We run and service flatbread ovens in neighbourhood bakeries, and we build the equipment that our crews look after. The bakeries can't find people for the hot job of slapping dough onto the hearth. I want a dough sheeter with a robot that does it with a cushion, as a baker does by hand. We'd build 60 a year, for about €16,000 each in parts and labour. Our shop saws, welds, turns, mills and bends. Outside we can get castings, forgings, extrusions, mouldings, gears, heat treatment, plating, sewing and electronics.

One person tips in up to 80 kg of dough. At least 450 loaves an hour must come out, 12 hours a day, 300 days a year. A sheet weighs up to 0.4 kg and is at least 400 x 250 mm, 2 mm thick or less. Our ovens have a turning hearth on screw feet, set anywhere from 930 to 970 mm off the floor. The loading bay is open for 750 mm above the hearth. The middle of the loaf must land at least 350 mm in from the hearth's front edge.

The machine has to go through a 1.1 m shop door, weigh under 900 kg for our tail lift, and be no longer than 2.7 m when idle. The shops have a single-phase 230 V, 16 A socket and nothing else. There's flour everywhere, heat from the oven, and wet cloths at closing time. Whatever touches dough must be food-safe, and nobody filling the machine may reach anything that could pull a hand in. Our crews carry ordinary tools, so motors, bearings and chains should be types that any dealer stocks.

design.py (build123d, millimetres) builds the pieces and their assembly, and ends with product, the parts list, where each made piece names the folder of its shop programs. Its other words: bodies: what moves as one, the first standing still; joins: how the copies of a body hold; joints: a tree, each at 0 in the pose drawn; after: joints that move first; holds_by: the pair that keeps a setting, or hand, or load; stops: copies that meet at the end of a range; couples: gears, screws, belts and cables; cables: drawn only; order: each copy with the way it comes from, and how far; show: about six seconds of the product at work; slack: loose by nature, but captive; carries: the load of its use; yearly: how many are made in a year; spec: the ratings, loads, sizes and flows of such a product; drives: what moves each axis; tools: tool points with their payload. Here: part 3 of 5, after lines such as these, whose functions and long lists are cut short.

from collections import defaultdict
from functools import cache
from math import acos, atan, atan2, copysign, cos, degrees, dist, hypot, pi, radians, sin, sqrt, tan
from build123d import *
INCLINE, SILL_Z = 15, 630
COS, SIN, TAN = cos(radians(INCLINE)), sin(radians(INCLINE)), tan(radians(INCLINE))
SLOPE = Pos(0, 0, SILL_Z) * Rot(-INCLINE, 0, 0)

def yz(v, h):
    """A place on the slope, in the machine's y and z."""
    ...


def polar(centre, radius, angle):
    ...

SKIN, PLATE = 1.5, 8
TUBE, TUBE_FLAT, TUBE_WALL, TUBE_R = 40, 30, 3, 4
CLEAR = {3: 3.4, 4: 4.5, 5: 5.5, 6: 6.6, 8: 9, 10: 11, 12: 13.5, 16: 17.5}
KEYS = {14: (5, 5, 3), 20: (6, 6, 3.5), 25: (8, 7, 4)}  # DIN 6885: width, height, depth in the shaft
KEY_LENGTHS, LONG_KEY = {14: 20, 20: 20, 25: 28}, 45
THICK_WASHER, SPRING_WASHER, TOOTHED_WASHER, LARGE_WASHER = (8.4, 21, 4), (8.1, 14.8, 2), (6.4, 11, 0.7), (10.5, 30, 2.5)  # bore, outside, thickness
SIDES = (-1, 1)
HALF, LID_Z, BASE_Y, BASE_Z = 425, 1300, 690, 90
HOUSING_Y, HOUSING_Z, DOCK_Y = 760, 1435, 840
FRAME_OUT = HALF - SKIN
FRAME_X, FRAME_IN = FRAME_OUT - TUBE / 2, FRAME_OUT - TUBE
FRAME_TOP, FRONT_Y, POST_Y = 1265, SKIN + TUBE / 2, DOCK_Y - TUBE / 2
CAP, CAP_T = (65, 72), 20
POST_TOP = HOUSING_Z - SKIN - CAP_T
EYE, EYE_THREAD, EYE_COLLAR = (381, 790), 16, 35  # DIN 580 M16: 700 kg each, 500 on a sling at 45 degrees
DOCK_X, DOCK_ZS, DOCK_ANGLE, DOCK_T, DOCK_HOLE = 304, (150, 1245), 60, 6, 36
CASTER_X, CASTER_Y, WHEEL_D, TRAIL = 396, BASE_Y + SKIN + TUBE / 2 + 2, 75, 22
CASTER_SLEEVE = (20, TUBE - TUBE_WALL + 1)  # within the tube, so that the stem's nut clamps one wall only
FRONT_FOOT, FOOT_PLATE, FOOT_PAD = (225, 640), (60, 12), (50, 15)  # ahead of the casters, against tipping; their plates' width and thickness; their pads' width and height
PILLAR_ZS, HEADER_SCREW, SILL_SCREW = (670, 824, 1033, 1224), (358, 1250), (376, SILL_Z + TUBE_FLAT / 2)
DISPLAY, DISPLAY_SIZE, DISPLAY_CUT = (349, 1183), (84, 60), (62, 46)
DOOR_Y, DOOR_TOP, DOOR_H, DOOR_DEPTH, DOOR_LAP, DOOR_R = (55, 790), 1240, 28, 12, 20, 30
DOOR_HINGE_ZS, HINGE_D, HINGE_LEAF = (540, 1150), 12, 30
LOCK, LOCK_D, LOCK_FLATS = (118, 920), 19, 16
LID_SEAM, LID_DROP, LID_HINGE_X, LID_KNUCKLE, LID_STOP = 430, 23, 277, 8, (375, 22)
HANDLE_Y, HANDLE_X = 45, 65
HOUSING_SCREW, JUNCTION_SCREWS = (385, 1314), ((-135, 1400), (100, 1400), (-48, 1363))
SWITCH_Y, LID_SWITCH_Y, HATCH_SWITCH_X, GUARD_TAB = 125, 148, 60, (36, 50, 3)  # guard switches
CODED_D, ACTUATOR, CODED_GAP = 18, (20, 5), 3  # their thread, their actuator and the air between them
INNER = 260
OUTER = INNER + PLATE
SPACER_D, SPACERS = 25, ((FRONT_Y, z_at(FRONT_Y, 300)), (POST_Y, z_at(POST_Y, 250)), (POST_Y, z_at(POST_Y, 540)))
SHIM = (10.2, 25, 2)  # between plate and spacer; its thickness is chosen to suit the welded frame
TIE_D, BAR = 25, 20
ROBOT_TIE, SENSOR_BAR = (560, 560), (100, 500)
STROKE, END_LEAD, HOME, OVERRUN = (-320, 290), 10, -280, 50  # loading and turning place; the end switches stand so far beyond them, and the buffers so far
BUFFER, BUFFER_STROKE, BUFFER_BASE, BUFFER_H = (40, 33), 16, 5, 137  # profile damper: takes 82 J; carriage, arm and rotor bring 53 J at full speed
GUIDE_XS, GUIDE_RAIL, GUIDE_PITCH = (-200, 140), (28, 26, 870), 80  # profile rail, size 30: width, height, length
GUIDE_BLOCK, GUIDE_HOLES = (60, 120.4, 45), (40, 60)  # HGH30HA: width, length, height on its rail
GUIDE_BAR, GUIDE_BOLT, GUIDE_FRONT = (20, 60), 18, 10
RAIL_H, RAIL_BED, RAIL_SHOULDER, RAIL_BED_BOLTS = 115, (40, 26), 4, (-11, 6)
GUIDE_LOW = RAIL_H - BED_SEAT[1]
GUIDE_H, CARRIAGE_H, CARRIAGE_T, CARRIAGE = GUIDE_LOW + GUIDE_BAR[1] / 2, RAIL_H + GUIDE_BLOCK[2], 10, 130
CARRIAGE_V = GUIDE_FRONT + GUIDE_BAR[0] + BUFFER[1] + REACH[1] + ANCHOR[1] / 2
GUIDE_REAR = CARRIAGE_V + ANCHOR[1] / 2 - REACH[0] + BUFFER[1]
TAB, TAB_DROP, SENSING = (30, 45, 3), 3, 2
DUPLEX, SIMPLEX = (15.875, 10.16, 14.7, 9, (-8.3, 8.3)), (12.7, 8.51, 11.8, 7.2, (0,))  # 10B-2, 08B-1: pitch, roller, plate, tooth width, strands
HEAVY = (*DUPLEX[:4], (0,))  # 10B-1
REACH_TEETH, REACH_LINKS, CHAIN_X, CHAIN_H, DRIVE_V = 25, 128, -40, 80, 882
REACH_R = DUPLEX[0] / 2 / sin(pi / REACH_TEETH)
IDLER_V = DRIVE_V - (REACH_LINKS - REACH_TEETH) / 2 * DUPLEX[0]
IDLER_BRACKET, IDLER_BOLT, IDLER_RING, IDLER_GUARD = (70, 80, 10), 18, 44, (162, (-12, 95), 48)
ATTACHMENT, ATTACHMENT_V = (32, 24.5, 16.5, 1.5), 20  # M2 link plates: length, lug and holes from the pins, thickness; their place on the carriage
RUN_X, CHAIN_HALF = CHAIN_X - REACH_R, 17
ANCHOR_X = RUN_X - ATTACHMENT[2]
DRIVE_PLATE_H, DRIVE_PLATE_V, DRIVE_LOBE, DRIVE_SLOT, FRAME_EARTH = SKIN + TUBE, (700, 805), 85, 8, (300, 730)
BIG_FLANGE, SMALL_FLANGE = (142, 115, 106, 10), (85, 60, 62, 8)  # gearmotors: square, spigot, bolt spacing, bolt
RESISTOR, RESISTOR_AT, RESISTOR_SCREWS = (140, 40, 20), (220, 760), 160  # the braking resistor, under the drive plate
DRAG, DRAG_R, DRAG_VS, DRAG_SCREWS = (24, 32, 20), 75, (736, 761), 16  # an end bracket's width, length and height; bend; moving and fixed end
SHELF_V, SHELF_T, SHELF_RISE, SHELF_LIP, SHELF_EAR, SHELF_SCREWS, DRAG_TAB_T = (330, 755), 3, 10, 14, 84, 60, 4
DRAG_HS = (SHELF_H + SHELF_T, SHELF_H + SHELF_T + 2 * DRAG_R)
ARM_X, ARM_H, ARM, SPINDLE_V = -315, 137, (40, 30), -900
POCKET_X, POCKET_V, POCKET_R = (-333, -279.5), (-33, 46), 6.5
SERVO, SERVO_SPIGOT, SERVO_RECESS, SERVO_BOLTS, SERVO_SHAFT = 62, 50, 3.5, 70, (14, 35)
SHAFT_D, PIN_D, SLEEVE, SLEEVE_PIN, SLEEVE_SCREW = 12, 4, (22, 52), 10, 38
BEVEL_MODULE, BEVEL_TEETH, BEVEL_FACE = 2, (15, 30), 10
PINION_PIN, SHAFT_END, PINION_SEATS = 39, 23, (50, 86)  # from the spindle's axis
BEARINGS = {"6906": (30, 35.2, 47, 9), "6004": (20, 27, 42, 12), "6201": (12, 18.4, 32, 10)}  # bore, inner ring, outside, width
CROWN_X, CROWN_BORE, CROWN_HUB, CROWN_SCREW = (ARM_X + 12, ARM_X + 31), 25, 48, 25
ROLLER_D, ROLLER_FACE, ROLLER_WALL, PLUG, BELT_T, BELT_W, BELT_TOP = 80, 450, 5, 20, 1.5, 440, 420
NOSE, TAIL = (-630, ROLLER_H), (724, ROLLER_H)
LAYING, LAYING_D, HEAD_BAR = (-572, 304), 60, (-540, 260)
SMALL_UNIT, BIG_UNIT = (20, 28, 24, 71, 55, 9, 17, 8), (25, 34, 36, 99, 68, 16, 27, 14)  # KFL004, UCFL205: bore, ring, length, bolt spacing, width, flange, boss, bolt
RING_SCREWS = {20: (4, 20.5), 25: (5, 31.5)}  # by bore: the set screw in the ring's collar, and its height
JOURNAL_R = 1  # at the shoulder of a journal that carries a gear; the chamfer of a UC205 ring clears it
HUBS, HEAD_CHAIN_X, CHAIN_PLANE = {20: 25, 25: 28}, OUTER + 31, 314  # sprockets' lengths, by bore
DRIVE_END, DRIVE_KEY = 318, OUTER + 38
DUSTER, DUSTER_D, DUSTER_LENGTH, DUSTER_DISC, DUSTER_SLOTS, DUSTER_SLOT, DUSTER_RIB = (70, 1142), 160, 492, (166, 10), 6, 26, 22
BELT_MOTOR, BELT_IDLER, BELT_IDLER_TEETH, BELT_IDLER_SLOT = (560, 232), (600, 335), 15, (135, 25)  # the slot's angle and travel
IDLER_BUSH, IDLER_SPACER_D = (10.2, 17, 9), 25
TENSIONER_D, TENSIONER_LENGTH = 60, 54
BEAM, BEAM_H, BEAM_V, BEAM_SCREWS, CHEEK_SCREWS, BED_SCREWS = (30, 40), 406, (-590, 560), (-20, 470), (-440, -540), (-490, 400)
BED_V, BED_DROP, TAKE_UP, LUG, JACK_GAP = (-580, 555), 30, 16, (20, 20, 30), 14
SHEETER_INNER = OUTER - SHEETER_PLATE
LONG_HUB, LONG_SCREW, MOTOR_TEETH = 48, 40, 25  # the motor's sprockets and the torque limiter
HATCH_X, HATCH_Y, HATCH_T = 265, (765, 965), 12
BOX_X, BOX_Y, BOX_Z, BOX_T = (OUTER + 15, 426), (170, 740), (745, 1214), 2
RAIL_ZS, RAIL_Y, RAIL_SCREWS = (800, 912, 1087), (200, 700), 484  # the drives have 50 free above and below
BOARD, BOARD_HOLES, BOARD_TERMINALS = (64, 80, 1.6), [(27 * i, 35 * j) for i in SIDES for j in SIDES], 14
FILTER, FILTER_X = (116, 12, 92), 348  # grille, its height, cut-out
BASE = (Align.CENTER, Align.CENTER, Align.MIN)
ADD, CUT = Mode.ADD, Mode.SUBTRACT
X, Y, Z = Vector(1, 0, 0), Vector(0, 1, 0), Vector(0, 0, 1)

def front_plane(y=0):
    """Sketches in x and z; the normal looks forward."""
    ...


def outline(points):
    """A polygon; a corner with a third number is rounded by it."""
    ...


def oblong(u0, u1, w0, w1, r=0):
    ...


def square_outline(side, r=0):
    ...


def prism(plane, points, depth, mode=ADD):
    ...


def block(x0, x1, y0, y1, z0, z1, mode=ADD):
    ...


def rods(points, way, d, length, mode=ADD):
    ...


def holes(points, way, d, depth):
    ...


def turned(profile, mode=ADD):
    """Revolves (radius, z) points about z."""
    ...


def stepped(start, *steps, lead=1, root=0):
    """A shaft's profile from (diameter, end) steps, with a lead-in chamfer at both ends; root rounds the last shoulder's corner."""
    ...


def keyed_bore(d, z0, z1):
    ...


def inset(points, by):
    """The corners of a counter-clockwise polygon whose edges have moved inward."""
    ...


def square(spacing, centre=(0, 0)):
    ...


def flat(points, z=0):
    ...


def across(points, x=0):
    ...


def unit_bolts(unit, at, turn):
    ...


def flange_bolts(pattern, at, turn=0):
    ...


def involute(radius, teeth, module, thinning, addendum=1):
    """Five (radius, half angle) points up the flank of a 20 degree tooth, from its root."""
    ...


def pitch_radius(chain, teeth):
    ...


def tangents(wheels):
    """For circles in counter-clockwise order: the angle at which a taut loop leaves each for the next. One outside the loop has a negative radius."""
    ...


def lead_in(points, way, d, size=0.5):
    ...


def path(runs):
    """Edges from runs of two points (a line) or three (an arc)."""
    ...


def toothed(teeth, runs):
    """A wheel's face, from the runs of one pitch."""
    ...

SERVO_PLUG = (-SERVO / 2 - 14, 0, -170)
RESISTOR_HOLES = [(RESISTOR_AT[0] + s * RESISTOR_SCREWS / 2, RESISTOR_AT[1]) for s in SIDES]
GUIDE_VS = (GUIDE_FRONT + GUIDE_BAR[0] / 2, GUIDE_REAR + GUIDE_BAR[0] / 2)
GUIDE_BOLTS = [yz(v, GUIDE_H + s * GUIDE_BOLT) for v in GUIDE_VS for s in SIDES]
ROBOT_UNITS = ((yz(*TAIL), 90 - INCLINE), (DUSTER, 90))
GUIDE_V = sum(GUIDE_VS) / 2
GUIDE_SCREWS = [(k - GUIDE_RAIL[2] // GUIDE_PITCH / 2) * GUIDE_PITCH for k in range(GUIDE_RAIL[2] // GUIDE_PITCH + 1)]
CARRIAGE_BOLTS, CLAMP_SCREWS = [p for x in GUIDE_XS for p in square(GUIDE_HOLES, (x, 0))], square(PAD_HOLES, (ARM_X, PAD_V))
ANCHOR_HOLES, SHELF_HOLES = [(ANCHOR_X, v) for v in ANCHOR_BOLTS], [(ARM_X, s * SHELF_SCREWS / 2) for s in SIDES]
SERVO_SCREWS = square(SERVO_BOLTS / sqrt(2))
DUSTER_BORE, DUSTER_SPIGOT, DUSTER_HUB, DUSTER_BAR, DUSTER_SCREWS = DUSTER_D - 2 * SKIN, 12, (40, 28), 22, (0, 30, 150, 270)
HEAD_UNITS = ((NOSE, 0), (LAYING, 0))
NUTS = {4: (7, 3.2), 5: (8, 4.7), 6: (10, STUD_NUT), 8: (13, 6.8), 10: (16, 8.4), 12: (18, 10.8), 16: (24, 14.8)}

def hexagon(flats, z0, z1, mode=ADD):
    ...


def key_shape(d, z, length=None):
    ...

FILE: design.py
@cache
def make_unit_ring(unit):
    """The inner ring of a flanged unit; its collar is tapped for a set screw."""
    (bore, outside, length), (screw, height) = unit[:3], RING_SCREWS[unit[0]]
    start = 2 * (unit is BIG_UNIT)
    with BuildPart() as ring:
        rods([(0, 0, start)], Z, outside, length - start)
        Hole(bore / 2)
        if unit is BIG_UNIT:
            lead_in([(0, 0, start)], Z, bore, JOURNAL_R)
        holes([(0, 0, height)], Y, screw, outside)
    return ring.part


@cache
def make_encoder_hub():
    with BuildPart() as hub:
        rods([(0, 0, -1)], -Z, 18, ENCODER_STUB - 1)
        Hole(12 / 2)
        holes([(0, 0, 4 - ENCODER_STUB)], X, 4, 18)
    return hub.part


@cache
def make_outer_ring(name):
    """A ball bearing's outer ring, with its seals."""
    _, inner, outside, width = BEARINGS[name]
    a, b, c = inner / 2 + 0.05, outside / 2 - 1.8, outside / 2
    with BuildPart() as ring:
        turned([(a, 0.3), (b, 0.3), (b, 0), (c, 0), (c, width), (b, width), (b, width - 0.3), (a, width - 0.3)])
    return ring.part


EYE_SHANK = 27


@cache
def make_lifting_eye():
    with BuildPart() as eye:
        turned([(0, -EYE_SHANK), (EYE_THREAD / 2, -EYE_SHANK), (EYE_THREAD / 2, 0), (EYE_COLLAR / 2, 0), (EYE_COLLAR / 2, 7), (12, 12), (0, 12)])
        with Locations(front_plane().location * Pos(0, 30.5)):
            Torus(24.5, 7)
    return eye.part


@cache
def make_levelling_foot():
    """Stands on the floor, at z = 0."""
    r, high = FOOT_PAD[0] / 2, FOOT_PAD[1]
    with BuildPart() as foot:
        turned([(0, 0), (r, 0), (r, 6), (12, high), (6, high), (6, BASE_Z), (0, BASE_Z)])
    return foot.part


@cache
def make_buffer():
    """A hollow elastomer barrel; its screw lies inside it."""
    r, high = BUFFER[0] / 2, BUFFER[1]
    with BuildPart() as buffer:
        turned([(CLEAR[8] / 2, 0), (r - 6, 0), (r + 0.5, high / 2, 6), (r - 6, high), (7, high), (7, BUFFER_BASE), (CLEAR[8] / 2, BUFFER_BASE)])
    return buffer.part


@cache
def make_lid_stop():
    with BuildPart() as stop:
        turned([(0, 0), (8, 0), (8, FRAME_TOP - LID_Z + SKIN, 2), (0, FRAME_TOP - LID_Z + SKIN)])
        holes([(0, 0, 0)], -Z, 5, 12)
    return stop.part


@cache
def make_attachment_plate():
    """An outer plate of the reach chain, with its lug toward -x. The link's two pins run through the chain; they aren't drawn"""
    length, lug, away, t = ATTACHMENT
    with BuildPart() as plate:
        prism(Plane.XY, oblong(-lug, DUPLEX[2] / 2, -length / 2, length / 2, 6), t)
        holes([(-away, s * DUPLEX[0] / 2, 0) for s in SIDES], Z, 5.3, t)
    return plate.part


@cache
def make_drag_chain_bracket():
    w, length, high = DRAG
    with BuildPart() as bracket:
        block(-w / 2, w / 2, -length / 2, length / 2, 0, high)
        block(4 - w / 2, w / 2 - 4, -length, length, 3, high, CUT)
        holes([(0, s * DRAG_SCREWS / 2, 0) for s in SIDES], Z, CLEAR[4], 3)
    return bracket.part


@cache
def make_brake_resistor():
    length, w, high = RESISTOR
    with BuildPart() as resistor:
        block(-RESISTOR_SCREWS / 2 - 8, RESISTOR_SCREWS / 2 + 8, -w / 2, w / 2, 0, 3)
        prism(Plane.YZ.offset(-length / 2), [(-w / 2, 0), (w / 2, 0), (w / 2, high, 4), (-w / 2, high, 4)], length)
        holes([(s * RESISTOR_SCREWS / 2, 0, 0) for s in SIDES], Z, CLEAR[5], 3)
    return resistor.part


CASTER_AXLE = (0, -TRAIL, WHEEL_D / 2 - BASE_Z)


@cache
def make_caster_fork(brake=False):
    _, y, z = CASTER_AXLE
    with BuildPart() as fork:
        turned([(0, -12), (24, -12), (24, -5), (20, -3), (20, 0), (6, 0), (6, 55), (0, 55)])
        for x in (-19, 16):
            prism(Plane.YZ.offset(x), [(14, -9), (-24, -9), (y - 12, z - 11, 9), (y + 12, z - 11, 9)], 3)
        rods([(-22, y, z)], X, 8, 44)
        if brake:
            prism(Plane.YZ.offset(-14), [(-18, -7), (-58, -7), (-78, -17), (-77, -19.5), (-57, -10), (-18, -10)], 28)
    return fork.part


@cache
def make_caster_wheel():
    r = WHEEL_D / 2
    with BuildPart() as wheel:
        turned([(4, -15.5), (10, -15.5), (12, -8), (r - 12, -8), (r - 10, -13), (r, -13, 5), (r, 13, 5), (r - 10, 13), (r - 12, 8), (12, 8), (10, 15.5), (4, 15.5)])
    return wheel.part


def hinge_knuckle(z0, z1):
    """Teardrop section, with its welding rib toward +x."""
    rods([(0, 0, z0)], Z, HINGE_D - 1, z1 - z0)
    block(0, HINGE_D / 2, -2, 2, z0, z1)


@cache
def make_door_hinge_pin():
    with BuildPart() as hinge:
        hinge_knuckle(-HINGE_LEAF, 0)
        rods([(0, 0, 0)], Z, 6, 20)
    return hinge.part


@cache
def make_door_hinge_barrel():
    with BuildPart() as hinge:
        hinge_knuckle(0, HINGE_LEAF)
        holes([(0, 0, 0)], Z, 6.1, 22)
    return hinge.part


@cache
def make_lid_hinge_leaf():
    """The pin runs along x, half a knuckle above the sheet."""
    r = LID_KNUCKLE / 2
    with BuildPart() as leaf:
        block(-25, 25, r + 0.5, 20, -r - 0.5, 1.5 - r)
        for x in (-25, 12.7):
            rods([(x, 0, 0)], X, LID_KNUCKLE, 12.3)
            block(x, x + 12.3, 1, 20, -r - 0.5, 1.5 - r)
        rods([(-25, 0, 0)], X, 4, 50)
    return leaf.part


@cache
def make_lid_hinge_wing():
    r = LID_KNUCKLE / 2
    with BuildPart() as leaf:
        block(-25, 25, -20, -r - 0.5, -r - 0.5, 1.5 - r)
        rods([(-12.5, 0, 0)], X, LID_KNUCKLE, 25)
        block(-12.5, 12.5, -20, -1, -r - 0.5, 1.5 - r)
        holes([(-25, 0, 0)], X, 4.1, 50)
    return leaf.part


LOCK_GRIP = DOOR_DEPTH + SKIN


@cache
def make_lock_housing():
    """Its collar stands on the door, at z = 0."""
    with BuildPart() as lock:
        rods([(0, 0, 0.2 - LOCK_GRIP)], Z, LOCK_D, LOCK_GRIP - 0.2)
        for s in SIDES:
            block(s * LOCK_FLATS / 2, s * LOCK_D, -LOCK_D, LOCK_D, -LOCK_GRIP, 0, CUT)
        turned([(0, 0), (13, 0), (11, 4), (0, 4)])
        Hole(6.05)
    return lock.part


@cache
def make_lock_barrel():
    with BuildPart() as barrel:
        rods([(0, 0, -LOCK_GRIP - 0.1)], Z, 12, LOCK_GRIP + 4.1)
        block(-4, 4, -4, 4, -LOCK_GRIP - 2.1, 0)
        block(-0.8, 0.8, -4, 4, -4, 4, CUT)
        holes([(0, 0, -LOCK_GRIP - 2.1)], Z, 5, 9)
    return barrel.part

@cache
def make_lock_cam():
    with BuildPart() as cam:
        prism(Plane.XY, oblong(-54, 9, -9, 9, 6), 2)
        block(-4, 4, -4, 4, 0, 2, CUT)
    return cam.part


@cache
def make_lid_handle():
    with BuildPart() as handle:
        rods([(s * HANDLE_X, 0, 0) for s in SIDES], Z, 10, 20)
        rods([(-HANDLE_X - 12, 0, 20)], X, 7, 2 * HANDLE_X + 24)
        holes([(s * HANDLE_X, 0, 0) for s in SIDES], Z, 5, 12)
    return handle.part


@cache
def make_display():
    (w, h), (cut_w, cut_h) = DISPLAY_SIZE, DISPLAY_CUT
    with BuildPart() as display:
        prism(Plane.XY, oblong(-w / 2, w / 2, -h / 2, h / 2, 2), 4)
        block(-cut_w / 2, cut_w / 2, -cut_h / 2, cut_h / 2, -38, 0)
        block(-35, 18, 4, 24, 3.5, 4, CUT)
        for s in SIDES:
            prism(Plane.YZ.offset(-8), [(s * cut_h / 2, -SKIN), (s * (cut_h / 2 + 0.6), -SKIN), (s * cut_h / 2, -8)], 16)
        rods([(29, 16, 4)], Z, 11, 2)
        for k in range(4):
            prism(Plane.XY.offset(4), oblong(19 * k - 35, 19 * k - 22, -23, -4, 2), 1)
    return display.part


@cache
def make_filter(fan):
    """A louvred grille that snaps into the control box's wall; the fan's blades aren't drawn."""
    (side, high, cut), depth = FILTER, 45 if fan else 12
    with BuildPart() as vent:
        prism(Plane.XY, square_outline(side, 5), high)
        prism(Plane.XY.offset(-depth), square_outline(cut - 0.2), depth)
        holes([(0, 0, high - 3)], -Z, cut - 6, depth + high)
        for k in range(-3, 4):
            block(3 - cut / 2, cut / 2 - 3, 12 * k - 4, 12 * k + 4, high - 3, high, CUT)
        for s in SIDES:
            prism(Plane.YZ.offset(-8), [(s * (cut / 2 - 1), -BOX_T), (s * (cut / 2 + 0.6), -BOX_T), (s * (cut / 2 - 1), -11)], 16)
        if fan:
            rods([(0, 0, -depth)], Z, 36, 25)
            block(1 - cut / 2, cut / 2 - 1, -3, 3, -depth, 4 - depth)
    return vent.part


@cache
def make_stop_button():
    with BuildPart() as button:
        turned([(0, -45), (11, -45), (11, 0), (15, 0), (15, 8), (9, 8), (9, 16), (20, 16), (20, 24, 4), (0, 29)])
    return button.part


@cache
def make_reset_button():
    with BuildPart() as button:
        turned([(0, -45), (11, -45), (11, 0), (15, 0), (15, 9, 2), (11, 9), (11, 11, 1), (0, 11)])
    return button.part


@cache
def make_main_switch():
    """Its contact block, which clips on behind, is drawn no wider than its neck"""
    with BuildPart() as switch:
        prism(Plane.XY, square_outline(48, 5), 6)
        turned([(0, -45), (11, -45), (11, 6), (18, 6), (18, 14), (0, 14)])
        prism(Plane.XY.offset(14), oblong(-5, 5, -20, 20, 4), 14)
    return switch.part


@cache
def make_barrel_sensor(d=12):
    """Its thread has a pitch of 1; it looks along +z from z = 0."""
    with BuildPart() as sensor:
        turned(stepped(-58, (8, -50), (d, 0), lead=0.5))
    return sensor.part


JUNCTION = (-155, 120, 1350, 1412, 34)


@cache
def make_junction_box():
    with BuildPart() as box:
        prism(front_plane(JUNCTION[4]), oblong(*JUNCTION[:4], 6), JUNCTION[4])
        holes([(x, 0, z) for x, z in JUNCTION_SCREWS], Y, 5, 10)
    return box.part


@cache
def make_mains_plug():
    with BuildPart() as plug:
        turned([(0, -44), (18, -44), (18, -22, 4), (8, -12), (6, 0), (0, 0)])
        rods([(s * 9.5, 0, -63) for s in SIDES], Z, 4.8, 19)
    return plug.part


@cache
def make_cable_gland():
    with BuildPart() as gland:
        hexagon(24, 0, 6)
        turned([(0, -9), (10, -9), (10, 6), (11, 6), (11, 20, 4), (0, 20)])
        Hole(12 / 2)
    return gland.part


@cache
def make_lock_nut(d):
    with BuildPart() as nut:
        hexagon(d + 5, 0, 5)
        Hole(d / 2)
    return nut.part


@cache
def make_din_rail():
    length = RAIL_Y[1] - RAIL_Y[0]
    half = [(13.5, 0), (13.5, 6.5), (17.5, 6.5), (17.5, 7.5), (12.5, 7.5), (12.5, 1)]
    with BuildPart() as rail:  # EN 60715, 35 x 7.5
        prism(Plane.YZ.offset(-length / 2), [*half, *[(-y, z) for y, z in half[::-1]]], length)
        holes([(s * RAIL_SCREWS / 2, 0, 0) for s in SIDES], Z, CLEAR[4], 1)
    return rail.part


DEVICES = {  # rail, width, height, depth, grams, what it is
    "Terminal strip": (0, 450, 50, 64, 1000, "double-deck terminal strip 4 mm2, 72 ways with earth terminals"),
    "Breaker": (1, 36, 86, 74, 220, "residual-current and overcurrent breaker, 2 pole 230 V C16 30 mA, type F"),
    "Contactor": (1, 45, 78, 92, 380, "contactor 3 pole 25 A with mirror contact, coil 24 V"),
    "Power supply": (1, 70, 90, 58, 330, "power supply 230 V to 24 V 100 W, with its input fuse"),
    "Safety relay": (1, 45, 96, 116, 300, "safety relay, two channels, four safety contacts, monitored reset, 24 V"),
    "PLC": (1, 110, 90, 68, 380, "PLC 24 V, 14 inputs with two encoder counters, 10 outputs"),
    "Board carrier": (1, 70, 86, 22, 60, "rail carrier for a circuit board"),
    "Brake relay": (1, 16, 80, 66, 60, "interface relay 24 V 6 A with varistor"),
    "Reach inverter": (2, 88, 150, 132, 1300, "inverter 1.5 kW, 230 V single phase with active power-factor correction, brake chopper and safe torque off"),
    "Belt inverter": (2, 68, 128, 112, 700, "inverter 0.4 kW, 230 V single phase with active power-factor correction and safe torque off"),
    "Sheeter inverter": (2, 68, 128, 128, 900, "inverter 0.75 kW, 230 V single phase with active power-factor correction and safe torque off"),
    "Servo drive": (2, 42, 150, 130, 800, "servo drive 200 W, 230 V single phase, with 24 V control supply and safe torque off"),
    "Branch breakers": (2, 72, 86, 74, 460, "four miniature circuit breakers on a busbar, 230 V: C10, C4, C6 and C2")}
DRIVES = ("Reach inverter", "Belt inverter", "Sheeter inverter", "Servo drive")


@cache
def make_device(name):
    """Clips on a rail along x, which stands on z = 0."""
    _, w, h, depth, *_ = DEVICES[name]
    with BuildPart() as device:
        block(-w / 2, w / 2, -h / 2, h / 2, 3, depth)
        prism(Plane.YZ.offset(-w), [(-18, 3), (18, 3), (16.9, 6.5), (-16.9, 6.5)], 2 * w, CUT)
        block(-w, w, -17.5, 17.5, 6.5, 7.5, CUT)
        if name == "Board carrier":
            block(-w / 2, w / 2, -h / 2, h / 2, depth - 5, depth, CUT)
            rods(flat(BOARD_HOLES, depth - 5), Z, 7, 5)
            holes(flat(BOARD_HOLES, depth), -Z, 3, 8)
        elif name in DRIVES:
            for k in range(int(w / 10)):
                block(10 * k + 4 - w / 2, 10 * k + 8 - w / 2, -h, h, 14, 44, CUT)
            block(5 - w / 2, w / 2 - 5, 10, h / 2 - 12, depth - 1, depth, CUT)
        else:
            for s in SIDES:
                block(-w, w, s * (h / 2 - 14), s * h, depth - 14, depth, CUT)
    return device.part


BIG_WORM, SMALL_WORM = (63, 72, 52, 112, 168), (40, 50, 36, 75, 124)  # centre distance, half length, half width, flange to middle, motor


def gearmotor(worm, pattern, length, shaft, box_below=False, encoder=False):
    """The flange's face is z = 0 and the motor points along +x."""
    (offset, half, wide, neck, motor), (side, spigot, spacing, bolt) = worm, pattern
    axis, start = (offset, -neck), half + 22
    with BuildPart() as case:
        prism(Plane.XY.offset(-12), oblong(-side / 2, side / 2, -side / 2, side / 2, 12), 12)
        rods([(0, 0, 4)], -Z, spigot, 16)
        rods([(0, 0, -12)], -Z, spigot - 15, neck - wide - 12)
        prism(Plane.XY.offset(-neck - wide), oblong(-half, half, -half, offset + 0.6 * half - 10, 14), 2 * wide)
        rods([(half, *axis)], X, 0.55 * motor, 12)
        rods([(half + 12, *axis)], X, 0.84 * motor, 10)
        fins = [polar(axis, r, 18 * k + a) for k in range(20) for r, a in ((0.42 * motor, -4), (0.49 * motor, -2), (0.49 * motor, 2), (0.42 * motor, 4))]
        prism(Plane.YZ.offset(start), fins, 0.58 * (length - start))
        revolve(Plane((0, *axis)) * outline([(start + 0.58 * (length - start), 0), (length, 0), (length, motor / 2, 14), (start + 0.58 * (length - start), motor / 2)]), Axis((0, *axis), X))
        if box_below:
            block(start + 10, start + 85, offset - 38, offset + 38, -neck - motor / 2 - 36, -neck)
        else:
            block(start + 15, start + 110, offset, offset + motor / 2 + 42, -neck - 47, -neck + 47)
        holes([(0, 0, 4)], -Z, shaft + 10.2, neck + wide + 4)
        holes(flat(square(spacing)), -Z, bolt, 12)
        if encoder:
            holes([(ENCODER_SCREW, 0, -neck - wide)], Z, 4, 10)
    return case.part


def gearmotor_output(worm, d, length, key, stub=0):
    back = -worm[3] - worm[2]
    with BuildPart() as shaft:
        turned(stepped(back - stub, *[(12, back)] * bool(stub), (d + 10, 4), (d, length)))
        key_shape(d, *key)
    return shaft.part


ENCODER_Z, ENCODER_SCREW, ENCODER_STUB = -BIG_WORM[3] - BIG_WORM[2], -42, 44
SPROCKET_H, MOTOR_HUB_END = 50, CHAIN_PLANE + HEAVY[3] / 2 - SHEETER_INNER


@cache
def make_reach_gearmotor():
    return gearmotor(BIG_WORM, BIG_FLANGE, 400, 25, encoder=True)


@cache
def make_reach_output():
    return gearmotor_output(BIG_WORM, 25, 52, (29, 40), stub=ENCODER_STUB)


@cache
def make_sheeter_gearmotor():
    return gearmotor(BIG_WORM, BIG_FLANGE, 330, 25)


@cache
def make_sheeter_output():
    return gearmotor_output(BIG_WORM, 25, MOTOR_HUB_END, (MOTOR_HUB_END - LONG_HUB / 2, LONG_KEY))


@cache
def make_belt_gearmotor():
    return gearmotor(SMALL_WORM, SMALL_FLANGE, 280, 20, box_below=True)


@cache
def make_belt_output():
    return gearmotor_output(SMALL_WORM, 20, DRIVE_END - INNER, (DRIVE_KEY - INNER,))


@cache
def make_encoder():
    with BuildPart() as encoder:
        rods([(0, 0, -2)], -Z, 58, 34)
        block(ENCODER_SCREW - 6, -20, -7, 7, -3, 0)
        holes([(0, 0, 0)], -Z, 18.1, 36)
        holes([(ENCODER_SCREW, 0, 0)], -Z, CLEAR[4], 3)
    return encoder.part


SERVO_LENGTH = 205


@cache
def make_servo_gearmotor():
    """Planetary stage, motor, brake and encoder in line behind the face at z = 0."""
    half = SERVO / 2
    with BuildPart() as servo:
        prism(Plane.XY.offset(-14), oblong(-half, half, -half, half, 3), 14)
        rods([(0, 0, -14)], -Z, SERVO - 2, 50)
        prism(Plane.XY.offset(-SERVO_LENGTH + 25), [polar((0, 0), 32.4, 22.5 + 45 * k) for k in range(8)], SERVO_LENGTH - 89)
        rods([(0, 0, -SERVO_LENGTH)], Z, SERVO - 6, 25)
        rods([SERVO_PLUG], Z, 20, 36)
        block(SERVO_PLUG[0], 0, -8, 8, SERVO_PLUG[2] + 16, SERVO_PLUG[2] + 34)
        rods([(0, 0, 0)], Z, SERVO_SPIGOT - 0.04, 3)
        holes([(0, 0, 3)], -Z, 17.1, 43)
        holes(flat(SERVO_SCREWS), -Z, CLEAR[5], 14)
    return servo.part


@cache
def make_servo_output():
    with BuildPart() as shaft:
        turned(stepped(-39.5, (17, 3), (SERVO_SHAFT[0], SERVO_SHAFT[1])))
        key_shape(SERVO_SHAFT[0], 22)
    return shaft.part


@cache
def make_shaft_coupling():
    with BuildPart() as sleeve:
        Cylinder(SLEEVE[0] / 2, SLEEVE[1], align=BASE)
        Hole(SHAFT_D / 2)
        keyed_bore(SERVO_SHAFT[0], 2 * SLEEVE_PIN, SLEEVE[1])
        holes([(0, -SLEEVE[0], SLEEVE_PIN)], Y, PIN_D, 2 * SLEEVE[0])
        holes([(0, 0, SLEEVE_SCREW)], -X, 4, SLEEVE[0])
    return sleeve.part


RAIL_FLANK = [(GUIDE_RAIL[0] / 2 - back, z) for back, z in ((0, 0), (0, 8), (3.5, 11.5), (3.5, 16), (0, 19.5), (0, 23), (3, GUIDE_RAIL[1]))]
RAIL_SECTION, RAIL_COUNTERBORE = [*RAIL_FLANK, *[(-x, z) for x, z in RAIL_FLANK[::-1]]], (14, 12)


@cache
def make_guide_rail():
    """Along y, standing on z = 0."""
    _, high, length = GUIDE_RAIL
    with BuildPart() as rail:
        prism(front_plane(length / 2), RAIL_SECTION, length)
        holes([(0, v, high) for v in GUIDE_SCREWS], -Z, CLEAR[8], high)
        holes([(0, v, high) for v in GUIDE_SCREWS], -Z, *RAIL_COUNTERBORE)
    return rail.part


@cache
def make_guide_block():
    """As it stands on its rail; the balls aren't drawn."""
    w, length, high = GUIDE_BLOCK
    with BuildPart() as guide:
        block(-w / 2, w / 2, -length / 2, length / 2, 6, high)
        prism(front_plane(length / 2), inset(RAIL_SECTION, -0.03), length, CUT)
        holes(flat(square(GUIDE_HOLES), high), -Z, 8, 10)
    return guide.part


@cache
def make_flanged_housing(unit):
    bore, ring, length, spacing, width, thick, boss, bolt = unit
    ear = bolt + 1.5
    lean = degrees(acos((width / 2 - ear) / (spacing / 2)))
    ends = [[polar((s * spacing / 2, 0), ear, 90 - 90 * s + a) for a in (-lean, 0, lean)] for s in (1, -1)]
    waist = [[polar((0, 0), width / 2, a + b) for b in (lean, 90, 180 - lean)] for a in (0, 180)]
    runs = [ends[0], (ends[0][2], waist[0][0]), waist[0], (waist[0][2], ends[1][0]), ends[1], (ends[1][2], waist[1][0]), waist[1], (waist[1][2], ends[0][0])]
    with BuildPart() as housing:
        extrude(Face(Wire(path(runs))), amount=thick, dir=Z)
        turned([(0, thick), (width / 2 - 1, thick), (width / 2 - 2, boss, 3), (0, boss)])
        Hole(ring / 2 + 0.05)
        holes(flat(unit_bolts(unit, (0, 0), 0)), Z, bolt + 2, thick)
    return housing.part


def sprocket_face(chain, teeth):
    """A roller's seat lies on +x."""
    pitch, roller = chain[0], chain[1] / 2
    step = 360 / teeth
    seat, after = polar((0, 0), pitch_radius(chain, teeth), 0), polar((0, 0), pitch_radius(chain, teeth), step)
    chord, top = 90 + step / 2, 28
    rise = [polar(after, pitch - roller, chord + 180 + a) for a in (0, top / 2, top)]
    fall = [polar(seat, pitch - roller, chord - a) for a in (top, top / 2, 0)]
    return toothed(teeth, [(polar(seat, roller, -chord), polar(seat, roller, 180), rise[0]), rise, (rise[2], fall[0]), fall])


SPROCKET_SCREW = 16


def sprocket_hub(teeth):
    return min(3 * teeth - 1, 60)


@cache
def make_sprocket(teeth, bore):
    with BuildPart() as sprocket:
        extrude(sprocket_face(SIMPLEX, teeth), amount=SIMPLEX[3], dir=Z)
        Cylinder(sprocket_hub(teeth) / 2, HUBS[bore], align=BASE)
        keyed_bore(bore, 0, HUBS[bore])
        holes([(0, 0, SPROCKET_SCREW)], X, 6, sprocket_hub(teeth))
    return sprocket.part


@cache
def make_motor_sprocket():
    with BuildPart() as sprocket:
        extrude(sprocket_face(HEAVY, MOTOR_TEETH), amount=HEAVY[3], dir=Z)
        Cylinder(sprocket_hub(MOTOR_TEETH) / 2, LONG_HUB, align=BASE)
        keyed_bore(25, 0, LONG_HUB)
        holes([(0, 0, LONG_SCREW)], X, 6, sprocket_hub(MOTOR_TEETH))
    return sprocket.part


LIMITER_TEETH, LIMITER_HUB = 38, 50


@cache
def make_torque_limiter():
    """A plate wheel between two friction linings, which a nut and a disc spring press; drawn as one"""
    t = SIMPLEX[3]
    with BuildPart() as limiter:
        extrude(sprocket_face(SIMPLEX, LIMITER_TEETH), amount=t, dir=Z)
        turned([(0, -5), (45, -5), (45, t + 7), (41, t + 7), (30, t + 12), (LIMITER_HUB / 2, t + 12), (LIMITER_HUB / 2, LONG_HUB), (0, LONG_HUB)])
        hexagon(65, t + 12, t + 24)
        keyed_bore(25, -5, LONG_HUB)
        holes([(0, 0, LONG_SCREW)], X, 6, LIMITER_HUB)
    return limiter.part


@cache
def make_belt_idler():
    with BuildPart() as sprocket:
        extrude(Pos(0, 0, -SIMPLEX[3] / 2) * sprocket_face(SIMPLEX, BELT_IDLER_TEETH), amount=SIMPLEX[3], dir=Z)
        Hole(IDLER_BUSH[1] / 2 + 0.05)
    return sprocket.part


def duplex_wheel():
    for z in DUPLEX[4]:
        extrude(Pos(0, 0, z - DUPLEX[3] / 2) * sprocket_face(DUPLEX, REACH_TEETH), amount=DUPLEX[3], dir=Z)
    Cylinder(REACH_R - 12, 2 * DUPLEX[4][1])


DRIVE_SCREW = -22


@cache
def make_drive_sprocket():
    with BuildPart() as sprocket:
        duplex_wheel()
        rods([(0, 0, 0)], -Z, 60, CHAIN_H - SPROCKET_H)
        keyed_bore(25, SPROCKET_H - CHAIN_H, 20)
        holes([(0, 0, DRIVE_SCREW)], X, 6, 30)
    return sprocket.part


@cache
def make_idler_sprocket():
    with BuildPart() as sprocket:
        duplex_wheel()
        Hole(26.1 / 2)
    return sprocket.part


def loop(wheels, grow):
    leave, runs = tangents(wheels), []
    for k, (at, r) in enumerate(wheels):
        start, wrap, (to, r_to) = leave[k - 1], (leave[k] - leave[k - 1]) % copysign(360, r), wheels[(k + 1) % len(wheels)]
        runs += [[polar(at, r + grow, start + wrap * f) for f in (0, 0.5, 1)], (polar(at, r + grow, leave[k]), polar(to, r_to + grow, leave[k]))]
    return Wire(path(runs))


@cache
def make_chain(chain, sprockets):
    """Side plates as plain bands, and every roller; simplified. sprockets: centre, teeth (negative outside the loop) and the angle of a seat."""
    pitch, roller, plate, tooth, strands = chain
    wheels = [(at, pitch_radius(chain, teeth)) for at, teeth, _ in sprockets]
    leave, seated, rollers = tangents(wheels), [], []
    for k, (at, teeth, phase) in enumerate(sprockets):
        start, step = leave[k - 1], 360 / teeth
        first, wrap = (phase + 180 * (teeth < 0) - start) % step, (leave[k] - start) % copysign(360, teeth)
        seated.append([polar(at, wheels[k][1], start + first + n * step) for n in range(int((wrap - first) / step) + 1)])
    for k, (at, r) in enumerate(wheels):
        n = (k + 1) % len(wheels)
        a, b = Vector(polar(at, r, leave[k])), Vector(polar(*wheels[n], leave[k]))
        way = (b - a).normalized()
        beyond = lambda p, q, s: q + way * ((Vector(p) - q).dot(way) + s * sqrt(pitch ** 2 - (Vector(p) - q).cross(way).length ** 2))
        a, b = beyond(seated[k][-1], a, 1), beyond(seated[n][0], b, -1)
        count = round((b - a).length / pitch)
        rollers += [*seated[k], *[tuple(a + (b - a) * (i / count))[:2] for i in range(count + 1)]]
    gap, wide = tooth / 2 + 0.3, CHAIN_HALF if chain is DUPLEX else tooth / 2 + 0.3 + pitch / 4
    edges = [-wide, *[z + s * gap for z in strands for s in SIDES], wide]
    with BuildPart() as links:
        for z0, z1 in zip(edges[::2], edges[1::2]):
            extrude(Pos(0, 0, z0) * Face(loop(wheels, plate / 2), [loop(wheels, -plate / 2)]), amount=z1 - z0, dir=Z)
        rods(flat(rollers, edges[1]), Z, roller, edges[-2] - edges[1])
    return links.part


@cache
def make_belt(rollers):
    wheels = [(at, ROLLER_D / 2) for at in rollers]
    with BuildPart() as belt:
        extrude(Pos(0, 0, -BELT_W / 2) * Face(loop(wheels, BELT_T), [loop(wheels, 0)]), amount=BELT_W, dir=Z)
    return belt.part


def bevel_gear(teeth, mates, hub, back, bore):
    """The cones' apex is the origin; a tooth of the pinion looks along +y, into a gap of the wheel."""
    r, cone = BEVEL_MODULE * teeth / 2, atan2(teeth, mates)
    reach = r / sin(cone)
    toe, virtual = 1 - BEVEL_FACE / reach, r / cos(cone)
    heel = lambda up, aside=0: Vector(r + up * cos(cone), aside, reach * cos(cone) - up * sin(cone))
    flank = [(rho * cos(a) - virtual, rho * sin(a)) for rho, a in involute(virtual, teeth, BEVEL_MODULE, 0.15, 0.9)]
    flank[0] = (flank[0][0] - 0.8, flank[0][1])
    section = [*[heel(up, -aside) for up, aside in flank], *[heel(up, aside) for up, aside in flank[::-1]]]
    root, rim = heel(-1.25 * BEVEL_MODULE), heel(-2.2 * BEVEL_MODULE)
    face = root.Z * toe if teeth < mates else CROWN_X[0] - ARM_X
    with BuildPart() as gear:
        turned([(0, face), *([(root.X * toe - 2, face)] if teeth > mates else []), (root.X * toe, root.Z * toe), (root.X, root.Z), (rim.X, rim.Z), (hub / 2, rim.Z + 0.1), (hub / 2, back), (0, back)])
        tooth = Solid.make_loft([Wire.make_polygon([p * f for p in section]) for f in (toe + 0.003, 0.997)], ruled=True)
        with PolarLocations(0, teeth, start_angle=90 * (teeth < mates)):
            add(tooth)
        if teeth > mates:
            keyed_bore(bore, 0, back)
            holes([(0, 0, CROWN_SCREW)], X, 6, hub)
        else:
            Hole(bore / 2, 2 * back)
            holes([(-hub, 0, PINION_PIN)], X, PIN_D, 2 * hub)
    return gear.part


@cache
def make_bevel_pinion():
    return bevel_gear(*BEVEL_TEETH, 20, POCKET_V[1], SHAFT_D)


@cache
def make_bevel_wheel():
    return bevel_gear(*BEVEL_TEETH[::-1], CROWN_HUB, CROWN_X[1] - ARM_X, CROWN_BORE)

# ---------------------------------------------------------------- where each copy goes, in the order of assembly

FORWARD, UP = Vector(0, -COS, SIN), Vector(0, SIN, COS)
PLACES, BODIES, JOINS, STEPS = defaultdict(list), defaultdict(list, frame=[]), [], [[]]


def copies(piece, places, body=None):
    names = []
    for place in places if isinstance(places, list) else [places]:
        PLACES[piece].append(place)
        names.append(f"{piece}-{len(PLACES[piece])}")
    if body:
        BODIES[body] += names
    return names


def fit(names, way=None, travel=None):
    """One step. way: the side it comes from, a list of moves from its place outward, or how it is closed in place."""
    how = {"in_place": way} if isinstance(way, str) else {"path": way} if isinstance(way, list) else {} if way is None else {"from": way, "travel": travel or 100}
    STEPS[-1].append({"put": list(names), **how})


def put(piece, places, way=None, body=None, travel=None):
    names = copies(piece, places, body)
    fit(names, way, travel)
    return names if isinstance(places, list) else names[0]


class Bench:
    """What is put within it is built aside, and then goes in as one."""

    def __init__(self, name, way=None, travel=None):
        self.name, self.way, self.travel = name, way, travel

    def __enter__(self):
        STEPS.append([])

    def __exit__(self, *_):
        steps = STEPS.pop()
        STEPS[-1].append({"group": self.name, "steps": steps})
        fit(["@" + self.name], self.way, self.travel)


def join(how, names, *others):
    JOINS.extend([name, other, how] for name in (names if isinstance(names, list) else [names]) for other in others)


def facing(point, way):
    return Plane(point, z_dir=way).location


def sideways(side, x, at=(0, 0), turn=0):
    """z looks out of that side, from x on it; the piece's x lies at that angle from the machine's y."""
    return Plane((side * x, *at), x_dir=(0, cos(radians(turn)), sin(radians(turn))), z_dir=(side, 0, 0)).location


def on_slope(x, v, h):
    return Vector(x, *yz(v, h))


SCREWS = {"Cap screw": "ISO4762", "Button screw": "ISO7380", "Bolt": "ISO4017", "Set screw": "ISO4026", "Countersunk screw": "ISO10642"}


def screws(name, points, way, body=None):
    """way: where the heads look, or the moves from their place outward."""
    return put(name, [facing(p, way[0] if isinstance(way, list) else way) for p in points], way, body)


def nuts(d, points, way, body=None):
    return screws(f"Nut M{d}", points, way, body)


def locked(name, points, way, body=None):
    """Screws on spring washers."""
    screws("Spring washer", points, way, body)
    screws(name, [Vector(p) + way * SPRING_WASHER[2] for p in points], way, body)


def rivet_nuts(d, points, way, wall, body=None):
    join("crimp", screws(f"Rivet nut M{d}", points, way, body), wall)


def proximity_switch(tip, way, tab):
    """It looks along way, screwed through a tab whose near face lies so far behind its tip; a nut locks it."""
    screws("Proximity switch", [tip], way)
    screws("Sensor nut", [Vector(tip) - way * tab], way)


def guard_switch(tip, way, tab):
    screws("Guard switch", [tip], way)
    screws("Guard switch nut", [Vector(tip) - way * tab], way)


def actuator(tip, way, guard, body=None):
    """The coded tag that a guard switch looks for, bonded inside its guard."""
    join("glue", put("Guard actuator", facing(Vector(tip) + way * CODED_GAP, way), -way, body), guard)


def panel_button(name, at, way):
    screws(name, [at], way)
    screws("Button nut", [Vector(at) - way * SKIN], -way)


def unit(fixed, moving, place, way, body, on=None):
    """A bought unit's two parts, in one step."""
    pair = copies(fixed, place, on) + copies(moving, place, body)
    fit(pair, way)
    return pair


def flanged_units(side, size, seats, bodies, length=20):
    """Flanged ball bearings on the outside of a side plate, with their screws."""
    name, fasten, screw = ("Small", locked, f"Cap screw M8x{length}") if size is SMALL_UNIT else ("Big", screws, "Bolt M14x30")
    for (at, turn), body in zip(seats, bodies):
        unit(f"{name} bearing housing", f"{name} bearing ring", sideways(side, OUTER, at, turn), X * side, body)
    fasten(screw, across([p for at, turn in seats for p in unit_bolts(size, at, turn)], side * (OUTER + size[5])), X * side)


def lock_rings(side, size, seats, bodies):
    """The set screws that hold the bearings' rings on their shafts."""
    d, height = RING_SCREWS[size[0]]
    for (at, turn), body in zip(seats, bodies):
        place = sideways(side, OUTER, at, turn) * Plane((0, size[0] / 2 + d, height), z_dir=Y).location
        put(f"Set screw M{d}x{d}", place, [Plane(place).z_dir * 12, X * side * 150], body)


def key_screw(place, body, screw_z, bore):
    """A wheel's set screw, which bears on the key."""
    top = bore / 2 - KEYS[bore][2] + KEYS[bore][1]
    seat = place * Plane((top + 6, 0, screw_z), z_dir=X).location
    put("Set screw M6x6", seat, Plane(seat).z_dir, body)


def wheel(piece, place, way, body, screw_z, bore):
    name = put(piece, place, way, body)
    key_screw(place, body, screw_z, bore)
    return name


def sprocket(teeth, bore, side, at, body, turn=0, plane=CHAIN_PLANE, hub_inward=False):
    place = sideways(-side, -plane - SIMPLEX[3] / 2, at, turn) if hub_inward else sideways(side, plane - SIMPLEX[3] / 2, at, turn)
    return wheel(f"Sprocket {teeth} teeth bore {bore}", place, X * side, body, SPROCKET_SCREW, bore)


def key(piece, x, at, body, turn=0):
    return put(piece, sideways(1, x, at, turn), Vector(0, cos(radians(turn)), sin(radians(turn))), body)


def roller(shell, ends, at, body, turn=0):
    """Its left and right end are pressed in on the bench."""
    with Bench(body, X, 200):
        name = put(shell, sideways(1, 0, at), body=body)
        join("press", [put(end, sideways(s, 0, at, turn), X * s, body) for end, s in zip(ends, SIDES)], name)


def belt_roller(at, body, driven, shell="Roller shell"):
    roller(shell, ("Roller drive end" if driven else "Roller idle end", "Roller idle end"), at, body)


def jack_screw(x, tip, way, gap=JACK_GAP, length=50):
    """Pushes at its tip, through a welded lug; a nut locks it."""
    tip = Vector(x, *tip)
    with Bench(f"jack screw {len(PLACES['Nut M10'])}", way):
        put(f"Bolt M10x{length}", facing(tip + way * length, way))
        put("Nut M10", facing(tip + way * (gap + LUG[1]), way), -way)


def casters(name, points, turn, aside=0):
    for x, y in points:
        place, way = Pos(x, y, BASE_Z) * Rot(0, 0, turn), [Z * 55, X * -copysign(aside, x), Y * -800] if aside else Z
        screws("Caster sleeve", [(x, y, BASE_Z + TUBE_WALL)], way)
        fit(copies(f"{name} fork", place) + copies(f"{name} wheel", place * sideways(1, 0, CASTER_AXLE[1:])), -Z)
        nuts(12, [(x, y, BASE_Z + TUBE_WALL + CASTER_SLEEVE[1])], way)


def earth_screw(at, way):
    screws("Toothed washer", [at], way)
    screws("Cap screw M6x8", [Vector(at) + way * TOOTHED_WASHER[2]], way)


# 1. The frame, TIG welded; its panels are stitch welded
HINGE_AXIS = (HALF + HINGE_D / 2, DOOR_Y[1] + HINGE_D / 2)
crown = put("Crown rail", Pos(0, POST_Y, POST_TOP - TUBE / 2))
tall = [put("Tall post", Pos(s * FRAME_X, POST_Y, 0), X * s) for s in SIDES]
join("weld", [crown, *put("Dock rail", [Pos(0, POST_Y, z) for z in DOCK_ZS], Y)], *tall)
feet = put("Foot rail", [Pos(s * FRAME_X, 0, BASE_Z + TUBE / 2) for s in SIDES], -Y)
base = put("Base rail", Pos(0, BASE_Y + SKIN + TUBE / 2, BASE_Z + TUBE / 2), -Y)
tops = put("Top rail", [Pos(s * FRAME_X, 0, FRAME_TOP - TUBE / 2) for s in SIDES], -Y)
bottoms = put("Bottom rail", [SLOPE * Pos(s * FRAME_X, 0, SKIN + TUBE / 2) for s in SIDES], -Y)
join("weld", put("Drive plate", SLOPE * Pos(0, 0, DRIVE_PLATE_H), FORWARD, travel=1000), *bottoms)
fronts = put("Front post", [Pos(s * FRAME_X, FRONT_Y, 0) for s in SIDES], -Y)
join("weld", [put("Sill", Pos(0, FRONT_Y, SILL_Z + TUBE_FLAT / 2), -Y), put("Header", Pos(0, FRONT_Y, FRAME_TOP - TUBE_FLAT / 2), -Y)], *fronts)
join("weld", put("Belly panel", SLOPE, [UP * -10, FORWARD * 800]), *bottoms)
side_panels = []
for k, s in enumerate(SIDES):
    join("weld", [tops[k], bottoms[k]], tall[k], fronts[k])
    join("weld", feet[k], tall[k], base)
    join("weld", put("Foot plate", Pos(s * FRONT_FOOT[0], 0, BASE_Z - FOOT_PLATE[1]), -Z), base)
    join("weld", put("Foot strap", Pos(s * FRAME_X, BASE_Y + SKIN, 0), X * s), base, bottoms[k])
    join("weld", put("Post cap", Pos(s * FRAME_OUT, DOCK_Y, POST_TOP + CAP_T / 2) * Rot(0, 90 - 90 * s, 0), Z), tall[k])
    for at, post in zip(SPACERS, (fronts[k], tall[k], tall[k])):
        join("weld", put("Plate spacer", sideways(s, OUTER + SHIM[2], at), X * -s), post)
    join("weld", put("Guard tab", Plane((s * FRAME_X, SWITCH_Y, FRAME_TOP - TUBE), x_dir=Y * -s, z_dir=X * s).location, -Z), tops[k])
    side_panels.append(put("Side panel", Pos(s * (HALF - SKIN / 2) - SKIN / 2, 0, 0), X * s))
    join("weld", side_panels[k], tall[k], fronts[k], bottoms[k], tops[k])
CODED_AT, CODED_BACK = GUARD_TAB[1] - GUARD_TAB[0] / 2, SKIN + ACTUATOR[1] + CODED_GAP  # a guard switch's tip: along its tab, and behind its guard's face
DOOR_SWITCH = (HALF + DOOR_DEPTH - CODED_BACK, SWITCH_Y, FRAME_TOP - TUBE - CODED_AT)
LID_SWITCH, HATCH_SWITCH = (FRAME_IN - CODED_AT, LID_SWITCH_Y, LID_Z - CODED_BACK), (HATCH_SWITCH_X, DOCK_Y + CODED_AT, HOUSING_Z + HATCH_T - CODED_BACK)
join("weld", put("Guard tab", Pos(FRAME_IN, LID_SWITCH_Y, FRAME_TOP - GUARD_TAB[2]) * Rot(0, 0, 90), Z), tops[1])
join("weld", put("Top panel", Pos(0, 0, LID_Z - SKIN), Z), *side_panels)
join("weld", put("Guard tab", Pos(HATCH_SWITCH_X, DOCK_Y, POST_TOP - GUARD_TAB[2]), Y), crown)
join("weld", put("Drag chain tab", SLOPE * Pos(0, DRAG_VS[1], DRAG_HS[1] - DRAG_TAB_T), Y), tall[0])
for s, panel, post in zip(SIDES, side_panels, fronts):
    join("weld", put("Door hinge pin", [Pos(s * HINGE_AXIS[0], HINGE_AXIS[1], z) * Rot(0, 0, 90 + 90 * s) for z in DOOR_HINGE_ZS], X * s), panel)
    rivet_nuts(5, [(s * FRAME_X, SKIN, z) for z in PILLAR_ZS], -Y, post)
for (x, z), rail in ((HEADER_SCREW, "Header-1"), (SILL_SCREW, "Sill-1")):
    rivet_nuts(5, [(s * x, SKIN, z) for s in SIDES], -Y, rail)
rivet_nuts(6, [(0, POST_Y, POST_TOP)], Z, crown)
earth_screw(on_slope(*FRAME_EARTH, DRIVE_PLATE_H + PLATE), UP)
# The robot overhangs its two casters. It is built on a trestle and then bolted to the sheeter for good: no service parts the two.
casters("Caster", [(s * CASTER_X, CASTER_Y) for s in SIDES], 0, aside=100)
for s, name in zip(SIDES, ("left", "right")):
    with Bench(f"{name} foot", -Z):
        put("Levelling foot", Pos(s * FRONT_FOOT[0], FRONT_FOOT[1], 0))
        nuts(12, [(s * FRONT_FOOT[0], FRONT_FOOT[1], BASE_Z - FOOT_PLATE[1] - NUTS[12][1])], Z)
put("Docking bracket", [Pos(s * OUTER, DOCK_Y, z) * Rot(0, 90 - 90 * s, 0) for s in SIDES for z in DOCK_ZS], Y)
for s in SIDES:
    for z in DOCK_ZS:
        screws("Cap screw M10x20", [(s * DOCK_X, DOCK_Y - TUBE_WALL, z)], [Y * -70, Z * copysign(60, SILL_Z - z), Y * 200])
nuts(10, [(s * DOCK_X, DOCK_Y + DOCK_T, z) for s in SIDES for z in DOCK_ZS], Y)

# 2. The reach gearmotor, with its sprocket, encoder and braking resistor; it goes in and out from the front, under the cabinet
drive = SLOPE * Pos(CHAIN_X, DRIVE_V, DRIVE_PLATE_H)
with Bench("reach drive", [UP * -56, Y * -1100]):
    unit("Reach gearmotor", "Reach output", drive, None, "reach drive")
    fit(copies("Encoder", drive * Pos(0, 0, ENCODER_Z)) + copies("Encoder hub", drive * Pos(0, 0, ENCODER_Z), "reach drive"), -UP)
    screws("Set screw M4x4", [on_slope(CHAIN_X + 10, DRIVE_V, DRIVE_PLATE_H + ENCODER_Z + 4 - ENCODER_STUB)], X, "reach drive")
    screws("Cap screw M4x10", [on_slope(CHAIN_X + ENCODER_SCREW, DRIVE_V, DRIVE_PLATE_H + ENCODER_Z - 3)], -UP)
screws("Bolt M10x20", [on_slope(*p, DRIVE_PLATE_H + PLATE) for p in square(BIG_FLANGE[2], (CHAIN_X, DRIVE_V))], UP)
wheel("Drive sprocket", SLOPE * Pos(CHAIN_X, DRIVE_V, CHAIN_H), UP, "reach drive", DRIVE_SCREW, 25)
put("Brake resistor", Plane(on_slope(*RESISTOR_AT, DRIVE_PLATE_H), X, -UP).location, [UP * -120, Y * -800])
screws("Button screw M5x10", [on_slope(*p, DRIVE_PLATE_H - 3) for p in RESISTOR_HOLES], [UP * -120, Y * -800])


def plate_with_lug(side):
    plate = put("Mechanism plate", Pos(side * (INNER + PLATE / 2) - PLATE / 2, 0, 0))
    join("weld", put("Jack lug", sideways(-side, -INNER, yz(BEAM_V[1] + JACK_GAP + LUG[1] / 2, BEAM_H), 90 - INCLINE), X * -side), plate)
    return plate


def side_bolts(side, *groups):
    for name, points in groups:
        screws(name, across(points, side * OUTER), X * side)


def tensioner_shoe(side, seat):
    for name, x in (("Chain tensioner", 0), ("Large washer", TENSIONER_LENGTH), ("Bolt M10x80", TENSIONER_LENGTH + LARGE_WASHER[2])):
        screws(name, across(seat[:1], side * (OUTER + x)), X * side)
    nuts(10, across(seat[:1], side * SHEETER_INNER), X * -side)


# 3. On the bench: guides, rollers and head between the two mechanism plates
ROBOT_BOLTS = (("Bolt M8x20", [*GUIDE_BOLTS, yz(*SENSOR_BAR)]), ("Bolt M10x25", [yz(*ROBOT_TIE)]))
SLIDE_SWITCH_X = GUIDE_XS[1] - RAIL_BED[0] / 2 - TAB[1] + TAB[0] / 2
SLIDE_SWITCH_VS = [CARRIAGE_V - reach - copysign(CARRIAGE / 2, reach) for reach in (STROKE[1] + END_LEAD, HOME, STROKE[0] - END_LEAD)]
ROBOT_BEARINGS = (SMALL_UNIT, ROBOT_UNITS, ("tail roller", "duster"))
HEAD_BEARINGS = (SMALL_UNIT, [(yz(*at), -INCLINE) for at, _ in HEAD_UNITS], ("nose roller", "laying roller"))

with Bench("mechanism", [UP * -11, FORWARD * 1100]):
    plate_with_lug(-1)
    flanged_units(-1, *ROBOT_BEARINGS)
    unit("Belt gearmotor", "Belt output", sideways(-1, INNER, yz(*BELT_MOTOR), 180 - INCLINE), X, "belt drive")
    side_bolts(-1, ("Bolt M8x20", flange_bolts(SMALL_FLANGE, yz(*BELT_MOTOR), -INCLINE)))
    with Bench("slide", X):
        put("Front guide bar", SLOPE * Pos(0, GUIDE_VS[0], GUIDE_H))
        for x, name in zip(GUIDE_XS, ("left guide", "right guide")):
            with Bench(name, -UP):
                seat = SLOPE * Pos(x, GUIDE_V, RAIL_H)
                bed = put("Rail bed", seat)
                if x > 0:
                    join("weld", put("Switch tab", [SLOPE * Pos(x - RAIL_BED[0] / 2, v, RAIL_H - TAB_DROP - TAB[2]) * Rot(0, 0, 90) for v in SLIDE_SWITCH_VS], -X), bed)
                put("Guide rail", seat, UP)
                screws("Cap screw M8x25", [on_slope(x, GUIDE_V + v, RAIL_H + GUIDE_RAIL[1] - RAIL_COUNTERBORE[1]) for v in GUIDE_SCREWS], UP)
                put("Guide block", SLOPE * Pos(x, CARRIAGE_V, RAIL_H), -FORWARD, "carriage", 600)
        put("Rear guide bar", SLOPE * Pos(0, GUIDE_VS[1], GUIDE_H), UP)
        screws("Cap screw M8x40", [on_slope(x + aside, v, RAIL_H - RAIL_BED[1]) for x in GUIDE_XS for aside in RAIL_BED_BOLTS for v in GUIDE_VS], -UP)
        for v, way in ((GUIDE_FRONT + GUIDE_BAR[0], -FORWARD), (GUIDE_REAR, FORWARD)):
            screws("Buffer", [on_slope(ANCHOR_X, v, BUFFER_H)], [way * 10, UP * 100])
            screws("Cap screw M8x16", [on_slope(ANCHOR_X, v, BUFFER_H) + way * BUFFER_BASE], [way * 60, UP * 100])
        for v in SLIDE_SWITCH_VS:
            proximity_switch(on_slope(SLIDE_SWITCH_X, v, CARRIAGE_H - SENSING), UP, CARRIAGE_H - SENSING - RAIL_H + TAB_DROP)
        put("Carriage plate", SLOPE * Pos(0, CARRIAGE_V, CARRIAGE_H), UP, "carriage")
        put("Chain anchor", SLOPE * Pos(ANCHOR_X, CARRIAGE_V, CARRIAGE_H), -UP, "carriage")
        for name, points in (("Bolt M8x20", CARRIAGE_BOLTS), ("Bolt M8x25", ANCHOR_HOLES)):
            locked(name, [on_slope(x, CARRIAGE_V + v, CARRIAGE_H + CARRIAGE_T) for x, v in points], UP, "carriage")
        low = GUIDE_LOW - IDLER_BRACKET[2]
        put("Idler bracket", SLOPE * Pos(CHAIN_X, 0, low), -UP)
        put("Idler guard", SLOPE * Pos(CHAIN_X, 0, low), -UP)
        screws("Bolt M8x25", [on_slope(CHAIN_X + s * IDLER_BOLT, GUIDE_VS[0], low - SKIN) for s in SIDES], -UP)
        fit(copies("Idler ring", SLOPE * Pos(CHAIN_X, IDLER_V, low - IDLER_RING)) + copies("Idler sprocket", SLOPE * Pos(CHAIN_X, IDLER_V, CHAIN_H), "reach idler"), -UP)
        screws("Bolt M16x70", [on_slope(CHAIN_X, IDLER_V, low - IDLER_RING)], -UP)
        nuts(16, [on_slope(CHAIN_X, IDLER_V, GUIDE_LOW)], UP)
    belt_roller(yz(*TAIL), "tail roller", driven=True)
    with Bench("duster", X):
        put("Duster shaft", sideways(1, 0, DUSTER), body="duster")
        for s in SIDES:
            if s > 0:
                put("Duster shell", sideways(1, 0, DUSTER), X, "duster", 600)
                join("glue", put("Sieve", sideways(1, 0, DUSTER), X, "duster", 600), "Duster shell-1")
            put("Duster disc", sideways(s, DUSTER_LENGTH / 2, DUSTER), X * s, "duster")
            if s < 0:
                screws("Set screw M6x10", [(s * (DUSTER_LENGTH / 2 + 8 - DUSTER_HUB[1]), DUSTER[0], DUSTER[1] + DUSTER_HUB[0] / 2)], Z, "duster")
        put("Duster cover", sideways(1, 0, DUSTER), Y, "duster")
        for s in SIDES:
            for angle in DUSTER_SCREWS:
                name, r = ("Button screw M4x8", DUSTER_D / 2) if angle else ("Button screw M4x10", DUSTER_D / 2 + SKIN)
                screws(name, across([polar(DUSTER, r, s * angle)], s * (DUSTER_LENGTH - DUSTER_SPIGOT) / 2), Vector(0, *polar((0, 0), 1, s * angle)), "duster")
    put("Sensor bar", SLOPE * Pos(0, *SENSOR_BAR), X)
    put("Photocell", facing(on_slope(0, SENSOR_BAR[0], SENSOR_BAR[1] - 30), -UP), UP)
    screws("Sensor nut", [on_slope(0, SENSOR_BAR[0], SENSOR_BAR[1] + BAR / 2)], UP)
    put("Tie bar", Pos(0, *yz(*ROBOT_TIE)), X)
    side_bolts(-1, *ROBOT_BOLTS)
    with Bench("right mechanism plate", X):
        plate_with_lug(1)
    side_bolts(1, *ROBOT_BOLTS)
    flanged_units(1, *ROBOT_BEARINGS)
    with Bench("head", FORWARD):
        put("Belt bed", SLOPE * Pos(0, 0, BELT_TOP - BELT_T - SKIN))
        for s in SIDES:
            put("Head beam", SLOPE * Pos(s * (INNER - BEAM[0] / 2), 0, BEAM_H), X * s)
            screws("Button screw M5x10", [on_slope(s * (INNER - BEAM[0] - SKIN), v, BEAM_H - 5) for v in BED_SCREWS], X * -s)
        for s in SIDES:
            put("Head cheek", SLOPE * Pos(s * (INNER + PLATE / 2) - PLATE / 2, 0, 0), X * s)
            side_bolts(s, ("Bolt M8x25", [yz(v, BEAM_H) for v in CHEEK_SCREWS]))
            flanged_units(s, *HEAD_BEARINGS)
            if s < 0:
                belt_roller(yz(*NOSE), "nose roller", driven=True)
                put("Laying roller", sideways(1, 0, yz(*LAYING)), X, "laying roller")
                put("Tie bar", Pos(0, *yz(*HEAD_BAR)), X)
            side_bolts(s, ("Bolt M10x25", [yz(*HEAD_BAR)]))
    for s in SIDES:
        lock_rings(s, *ROBOT_BEARINGS)
        lock_rings(s, *HEAD_BEARINGS)
        side_bolts(s, ("Bolt M8x25", [yz(v, BEAM_H) for v in BEAM_SCREWS]))
        jack_screw(s * (INNER - LUG[0] / 2 - 1), yz(BEAM_V[1], BEAM_H), -FORWARD)
    put("Transfer belt", sideways(1, 0), "wound")  # laid round its rollers and spliced there
    for at, body in ((yz(*TAIL), "tail roller"), (DUSTER, "duster"), (yz(*NOSE), "nose roller"), (yz(*LAYING), "laying roller")):
        key("Key 6x6x20", -DRIVE_KEY, at, body)
    belt_sprockets = [sprocket(17, 20, -1, yz(*BELT_MOTOR), "belt drive", 180 - INCLINE, hub_inward=True), sprocket(17, 20, -1, yz(*TAIL), "tail roller", hub_inward=True),
                      sprocket(25, 20, -1, DUSTER, "duster", hub_inward=True)]
    head_sprockets = [sprocket(teeth, 20, -1, yz(*at), body, plane=HEAD_CHAIN_X) for teeth, at, body in ((17, NOSE, "nose roller"), (13, LAYING, "laying roller"))]

# 4. Shim it and bolt it to the spacers; close the reach chain and screw its attachment link to the anchor
for s in SIDES:
    for at, out in zip(SPACERS, (Y * -60, Y * 100, Y * 100)):
        put("Shim", sideways(s, OUTER, at), [out])
        screws("Bolt M10x25", across([at], s * INNER), [X * -30 * s, out])
put("Reach chain", SLOPE * Pos(0, 0, CHAIN_H), "opened")
link_v, link_low = CARRIAGE_V + ATTACHMENT_V, CHAIN_H - CHAIN_HALF
